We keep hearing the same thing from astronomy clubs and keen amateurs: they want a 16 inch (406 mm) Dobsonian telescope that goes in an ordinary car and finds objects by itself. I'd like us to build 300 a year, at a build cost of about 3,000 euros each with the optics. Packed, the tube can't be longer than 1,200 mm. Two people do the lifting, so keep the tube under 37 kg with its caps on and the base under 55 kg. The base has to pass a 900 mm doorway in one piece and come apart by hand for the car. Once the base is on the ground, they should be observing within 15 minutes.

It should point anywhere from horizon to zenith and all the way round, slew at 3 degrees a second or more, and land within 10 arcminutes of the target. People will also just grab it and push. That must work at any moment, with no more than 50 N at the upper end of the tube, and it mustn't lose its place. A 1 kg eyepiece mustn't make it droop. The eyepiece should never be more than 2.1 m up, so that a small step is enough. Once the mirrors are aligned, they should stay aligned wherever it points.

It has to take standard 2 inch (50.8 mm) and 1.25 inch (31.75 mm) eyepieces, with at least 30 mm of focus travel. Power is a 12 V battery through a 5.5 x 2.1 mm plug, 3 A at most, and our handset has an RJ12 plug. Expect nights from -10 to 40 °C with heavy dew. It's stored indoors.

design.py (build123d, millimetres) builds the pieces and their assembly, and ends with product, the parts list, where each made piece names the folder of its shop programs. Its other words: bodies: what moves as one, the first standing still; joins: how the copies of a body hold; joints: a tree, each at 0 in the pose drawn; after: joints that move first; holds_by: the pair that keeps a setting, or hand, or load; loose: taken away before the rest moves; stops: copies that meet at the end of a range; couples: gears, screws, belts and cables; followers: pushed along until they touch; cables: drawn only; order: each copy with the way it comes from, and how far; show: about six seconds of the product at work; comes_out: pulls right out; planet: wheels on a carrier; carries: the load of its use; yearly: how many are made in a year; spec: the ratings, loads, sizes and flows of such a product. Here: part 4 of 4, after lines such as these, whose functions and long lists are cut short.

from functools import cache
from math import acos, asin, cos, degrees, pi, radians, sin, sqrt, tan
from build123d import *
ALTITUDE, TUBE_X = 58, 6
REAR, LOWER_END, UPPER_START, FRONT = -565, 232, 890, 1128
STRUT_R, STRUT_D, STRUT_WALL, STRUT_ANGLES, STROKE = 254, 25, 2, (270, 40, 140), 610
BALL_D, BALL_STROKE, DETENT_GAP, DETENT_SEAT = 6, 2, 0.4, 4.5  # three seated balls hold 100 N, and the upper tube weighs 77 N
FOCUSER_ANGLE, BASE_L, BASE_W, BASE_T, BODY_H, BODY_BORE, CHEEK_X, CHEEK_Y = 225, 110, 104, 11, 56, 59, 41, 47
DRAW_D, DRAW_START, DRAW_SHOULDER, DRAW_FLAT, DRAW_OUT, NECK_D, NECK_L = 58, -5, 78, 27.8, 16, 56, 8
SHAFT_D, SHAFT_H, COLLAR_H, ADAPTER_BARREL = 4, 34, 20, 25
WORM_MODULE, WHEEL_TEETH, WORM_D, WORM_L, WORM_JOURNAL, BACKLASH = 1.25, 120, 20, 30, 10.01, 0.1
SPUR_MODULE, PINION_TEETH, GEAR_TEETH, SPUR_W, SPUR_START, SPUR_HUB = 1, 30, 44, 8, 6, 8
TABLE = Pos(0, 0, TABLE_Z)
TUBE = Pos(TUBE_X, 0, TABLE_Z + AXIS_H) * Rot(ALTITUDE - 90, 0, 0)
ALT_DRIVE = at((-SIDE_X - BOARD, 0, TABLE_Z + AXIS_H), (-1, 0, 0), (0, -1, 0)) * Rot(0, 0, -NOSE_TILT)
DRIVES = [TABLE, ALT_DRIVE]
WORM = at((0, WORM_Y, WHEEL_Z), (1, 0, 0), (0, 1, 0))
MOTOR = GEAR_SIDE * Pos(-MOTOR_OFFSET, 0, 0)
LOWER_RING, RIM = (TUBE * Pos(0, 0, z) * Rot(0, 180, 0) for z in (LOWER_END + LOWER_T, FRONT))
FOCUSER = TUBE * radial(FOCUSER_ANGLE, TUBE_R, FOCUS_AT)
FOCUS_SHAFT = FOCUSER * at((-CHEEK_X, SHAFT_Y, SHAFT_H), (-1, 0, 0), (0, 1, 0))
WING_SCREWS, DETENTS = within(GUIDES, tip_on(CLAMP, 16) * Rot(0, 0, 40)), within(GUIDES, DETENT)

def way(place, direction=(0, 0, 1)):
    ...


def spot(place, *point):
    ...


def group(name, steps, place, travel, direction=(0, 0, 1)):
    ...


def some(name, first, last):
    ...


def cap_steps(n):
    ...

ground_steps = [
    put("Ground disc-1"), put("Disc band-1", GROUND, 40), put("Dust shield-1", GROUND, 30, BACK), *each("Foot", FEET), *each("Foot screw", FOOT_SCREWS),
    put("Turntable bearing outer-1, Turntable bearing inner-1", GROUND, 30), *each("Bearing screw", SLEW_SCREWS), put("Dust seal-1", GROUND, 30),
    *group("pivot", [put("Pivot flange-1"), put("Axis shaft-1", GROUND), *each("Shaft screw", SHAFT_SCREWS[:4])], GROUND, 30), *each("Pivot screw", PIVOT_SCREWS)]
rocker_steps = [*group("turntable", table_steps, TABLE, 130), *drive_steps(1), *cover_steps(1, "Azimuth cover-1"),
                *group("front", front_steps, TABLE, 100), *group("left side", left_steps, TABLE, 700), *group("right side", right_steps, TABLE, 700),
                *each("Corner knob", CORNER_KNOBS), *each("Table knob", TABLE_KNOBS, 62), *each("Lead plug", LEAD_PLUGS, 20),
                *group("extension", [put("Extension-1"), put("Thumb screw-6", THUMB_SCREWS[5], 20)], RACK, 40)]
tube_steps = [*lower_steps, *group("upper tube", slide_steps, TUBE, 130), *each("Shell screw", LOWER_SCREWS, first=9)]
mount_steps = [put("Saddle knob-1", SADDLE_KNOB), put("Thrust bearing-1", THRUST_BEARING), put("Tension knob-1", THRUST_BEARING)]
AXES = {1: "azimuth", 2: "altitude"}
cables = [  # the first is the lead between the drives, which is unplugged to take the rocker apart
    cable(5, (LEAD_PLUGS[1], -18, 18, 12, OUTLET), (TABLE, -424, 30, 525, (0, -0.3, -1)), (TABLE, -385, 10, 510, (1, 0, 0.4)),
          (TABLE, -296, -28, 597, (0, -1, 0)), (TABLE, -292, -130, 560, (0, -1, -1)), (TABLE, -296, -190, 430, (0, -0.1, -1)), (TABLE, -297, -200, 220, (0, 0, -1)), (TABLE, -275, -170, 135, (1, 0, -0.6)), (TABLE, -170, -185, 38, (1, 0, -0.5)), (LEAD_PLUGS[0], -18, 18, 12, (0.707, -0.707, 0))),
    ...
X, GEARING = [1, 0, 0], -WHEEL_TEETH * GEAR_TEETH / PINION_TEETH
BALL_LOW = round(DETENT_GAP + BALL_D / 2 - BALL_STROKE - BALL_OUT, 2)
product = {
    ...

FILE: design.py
    "joins": [
        *[[a, b, "glue"] for a, b in (
            ("Disc band-1", "Ground disc-1"), ("Disc band-2", "Turntable-1"), ("Front band-1", "Front panel-1"),
            ("Side band-1", "Left panel-1"), ("Side band-2", "Right panel-1"), ("Hand band-1", "Left panel-1"), ("Hand band-2", "Right panel-1"),
            ("Brace band-1", "Brace-1"), ("Brace band-2", "Brace-2"), ("Friction disc-1", "Right panel-1"), ("Encoder ring-1", "Clutch hub-1"),
            ("Encoder ring-2", "Clutch hub-2"), ("Lining-1", "Clutch hub-1"), ("Lining-2", "Clutch plate-1"), ("Lining-3", "Clutch hub-2"), ("Lining-4", "Clutch plate-2"),
            ("Dust seal-1", "Ground disc-1"), ("Dust shield-1", "Ground disc-1"),  # the shield with elastic polyurethane
            ("Mirror washer-1", "Carrier-1"), ("Secondary mirror-1", "Holder-1"))],  # the mirror with silicone
        *[[f"Cap pad-{k}", f"Dust cap-{(k + 3) // 4}", "glue"] for k in range(1, 9)], *[[f"Socket-{k}", f"{name}-{k}", "glue"] for k in (1, 2, 3) for name in ("Strut", "Strut buffer")],
        *[[f"{ring}-{k}", f"{seat}-{(k + 1) // 2}", "press"] for k in (1, 2, 3, 4) for ring, seat in (
            ("Axis bearing outer", "Housing"), ("Drive pin", "Clutch hub"), ("Worm bearing outer", "Worm bracket"), ("Worm bearing inner", "Worm"))],  # the axis bearings' outer rings are bonded too, with retaining compound
        *[[f"Strut pin-{k}", f"Strut-{(k + 1) // 2}", "press"] for k in range(1, 7)], *[[copy, "Focuser body-1", "press"] for copy in some("Roller pin", 1, 4)],
        *[[f"Hub pin-{n}", f"{name}-{n}", "press"] for n in AXES for name in ("Clutch hub", "Axis shaft")],
        ["Stop pin-1", "Saddle-1", "press"], ["Focus shaft-1", "Reducer sleeve-1", "press"],
        ["Switch-1", "Altitude cover-1", "snap"], ["Turntable-1", "Turntable bearing inner-1", "rests"], ["Extension-1", "Eyepiece rack-1", "rests"]],
    "joints": [
        {"name": "azimuth", "type": "hinge", "on": "ground", "moves": "rocker", "at": spot(TABLE), "axis": [0, 0, 1]},
        {"name": "altitude", "type": "hinge", "on": "rocker", "moves": "tube", "at": spot(ALT_DRIVE), "axis": X, "range": [-ALTITUDE, 90 - ALTITUDE], "holds_by": ["Worm wheel-2", "Worm-2"]},
        *[{"name": f"{axis} {part}", "type": "hinge", "on": "rocker", "moves": f"{axis} {part}", "at": spot(DRIVES[n - 1] * place), "axis": way(DRIVES[n - 1] * place)}
          for n, axis in AXES.items() for part, place in (("worm", WORM), ("motor", MOTOR))],
        {"name": "collapse", "type": "slide", "on": "tube", "moves": "upper tube", "at": spot(TUBE, 0, 0, LOWER_END), "axis": way(TUBE), "range": [-STROKE, 0], "holds_by": ["Wing screw-1", "Strut-1"],
         "after": {"altitude": 90 - ALTITUDE}},  # closed, the tube is 47 Nm tail-heavy: it is closed upright, with the lock knob in
        *[{"name": f"detent {k}", "type": "slide", "on": "tube", "moves": f"detent {k}", "at": spot(place), "axis": way(place), "range": [BALL_LOW, BALL_LOW + BALL_STROKE]}
          for k, place in enumerate(DETENTS, 1)],
        {"name": "dust cap", "type": "slide", "on": "upper tube", "moves": "dust cap", "at": spot(RIM), "axis": way(TUBE), "range": [0, 200], "loose": True},
        {"name": "lower cap", "type": "slide", "on": "tube", "moves": "lower cap", "at": spot(LOWER_RING), "axis": way(TUBE), "range": [0, 200], "comes_out": True,
         "holds_by": ["Cap pad-5", "Lower ring-1"]},  # it stays on while the tube is closed; once lifted it leaves edgewise between the struts
        {"name": "focus", "type": "slide", "on": "upper tube", "moves": "drawtube", "at": spot(FOCUSER, 0, 0, SHAFT_H), "axis": way(FOCUSER), "range": [BODY_H - DRAW_SHOULDER, DRAW_OUT]},
        {"name": "focus knob", "type": "hinge", "on": "upper tube", "moves": "focus shaft", "at": spot(FOCUS_SHAFT), "axis": way(FOCUS_SHAFT), "holds_by": ["Pressure pad-1", "Focus shaft-1"]},
        {"name": "fine knob", "type": "hinge", "on": "upper tube", "moves": "fine knob", "at": spot(FOCUS_SHAFT), "axis": way(FOCUS_SHAFT)}],
    "stops": [
        {"joint": "altitude", "at": -ALTITUDE, "between": ["Lower ring-1", "Buffer-1"]}, {"joint": "altitude", "at": 90 - ALTITUDE, "between": ["Lower shell-1", "Buffer-1"]},
        {"joint": "collapse", "at": 0, "between": ["Stop-1", "Guide-1"]}, {"joint": "collapse", "at": -STROKE, "between": ["Strut buffer-1", "Lower ring-1"]},
        {"joint": "lower cap", "at": 0, "between": ["Dust cap-2", "Lower ring-1"]},
        {"joint": "focus", "at": BODY_H - DRAW_SHOULDER, "between": ["Collar-1", "Focuser body-1"]}, {"joint": "focus", "at": DRAW_OUT, "between": ["Drawtube-1", "Focus shaft-1"]}],
    "couples": [
        *[{"follows": f"{axis} worm", "drive": f"{axis} motor", "ratio": -PINION_TEETH / GEAR_TEETH, "between": [f"Gear-{n}", f"Pinion-{n}"]} for n, axis in AXES.items()],
        *[{"follows": axis, "drive": f"{axis} worm", "ratio": 1 / WHEEL_TEETH, "between": [f"Worm wheel-{n}", f"Worm-{n}"]} for n, axis in AXES.items()],
        {"follows": "focus", "drive": "focus knob", "ratio": radians(SHAFT_D / 2), "friction": True, "between": ["Drawtube-1", "Focus shaft-1"]},
        {"follows": "focus knob", "drive": "fine knob", "ratio": 0.1, "friction": True, "planet": True, "between": ["Reducer sleeve-1", "Reducer spindle-1"]}],  # through balls in the bought unit
    "followers": [{"joint": f"detent {k}", "between": [f"Detent ball-{k}", f"Strut-{k}"], "toward": -1} for k in (1, 2, 3)],
    "cables": cables,
    "order": [*ground_steps, *rocker_steps, *group("tube", tube_steps, TUBE, 800), *mount_steps, *cap_steps(1)],
    "show": [{"move": {"altitude motor": (90 - ALTITUDE) * GEARING}, "seconds": 0.7},
             {"move": {"collapse": -STROKE}, "seconds": 0.8}, {"move": {"collapse": 0}, "seconds": 0.8}, {"move": {"dust cap": 200, "lower cap": 200}, "seconds": 0.3},
             {"move": {"azimuth motor": 70 * GEARING, "altitude motor": -45 * GEARING}, "seconds": 1.6}, {"move": {"fine knob": 3600}, "seconds": 0.7},
             {"move": {"azimuth motor": 0, "altitude motor": 0, "fine knob": 0}, "seconds": 1.1}, {"move": {"dust cap": 0, "lower cap": 0}, "seconds": 0.3}],
    "carries": [{"on": ["Adapter-1"], "newtons": 10}],
    "spec": {"volts": 12, "watts": 18, "use": "outdoor", "celsius": [-10, 40],
             "work": [{"drive": f"{axis} motor", "by": "motor", "out": axis, "travel": round(-360 / GEARING, 2), "newtons": 15000, "rated": 500} for axis in AXES.values()]},
}
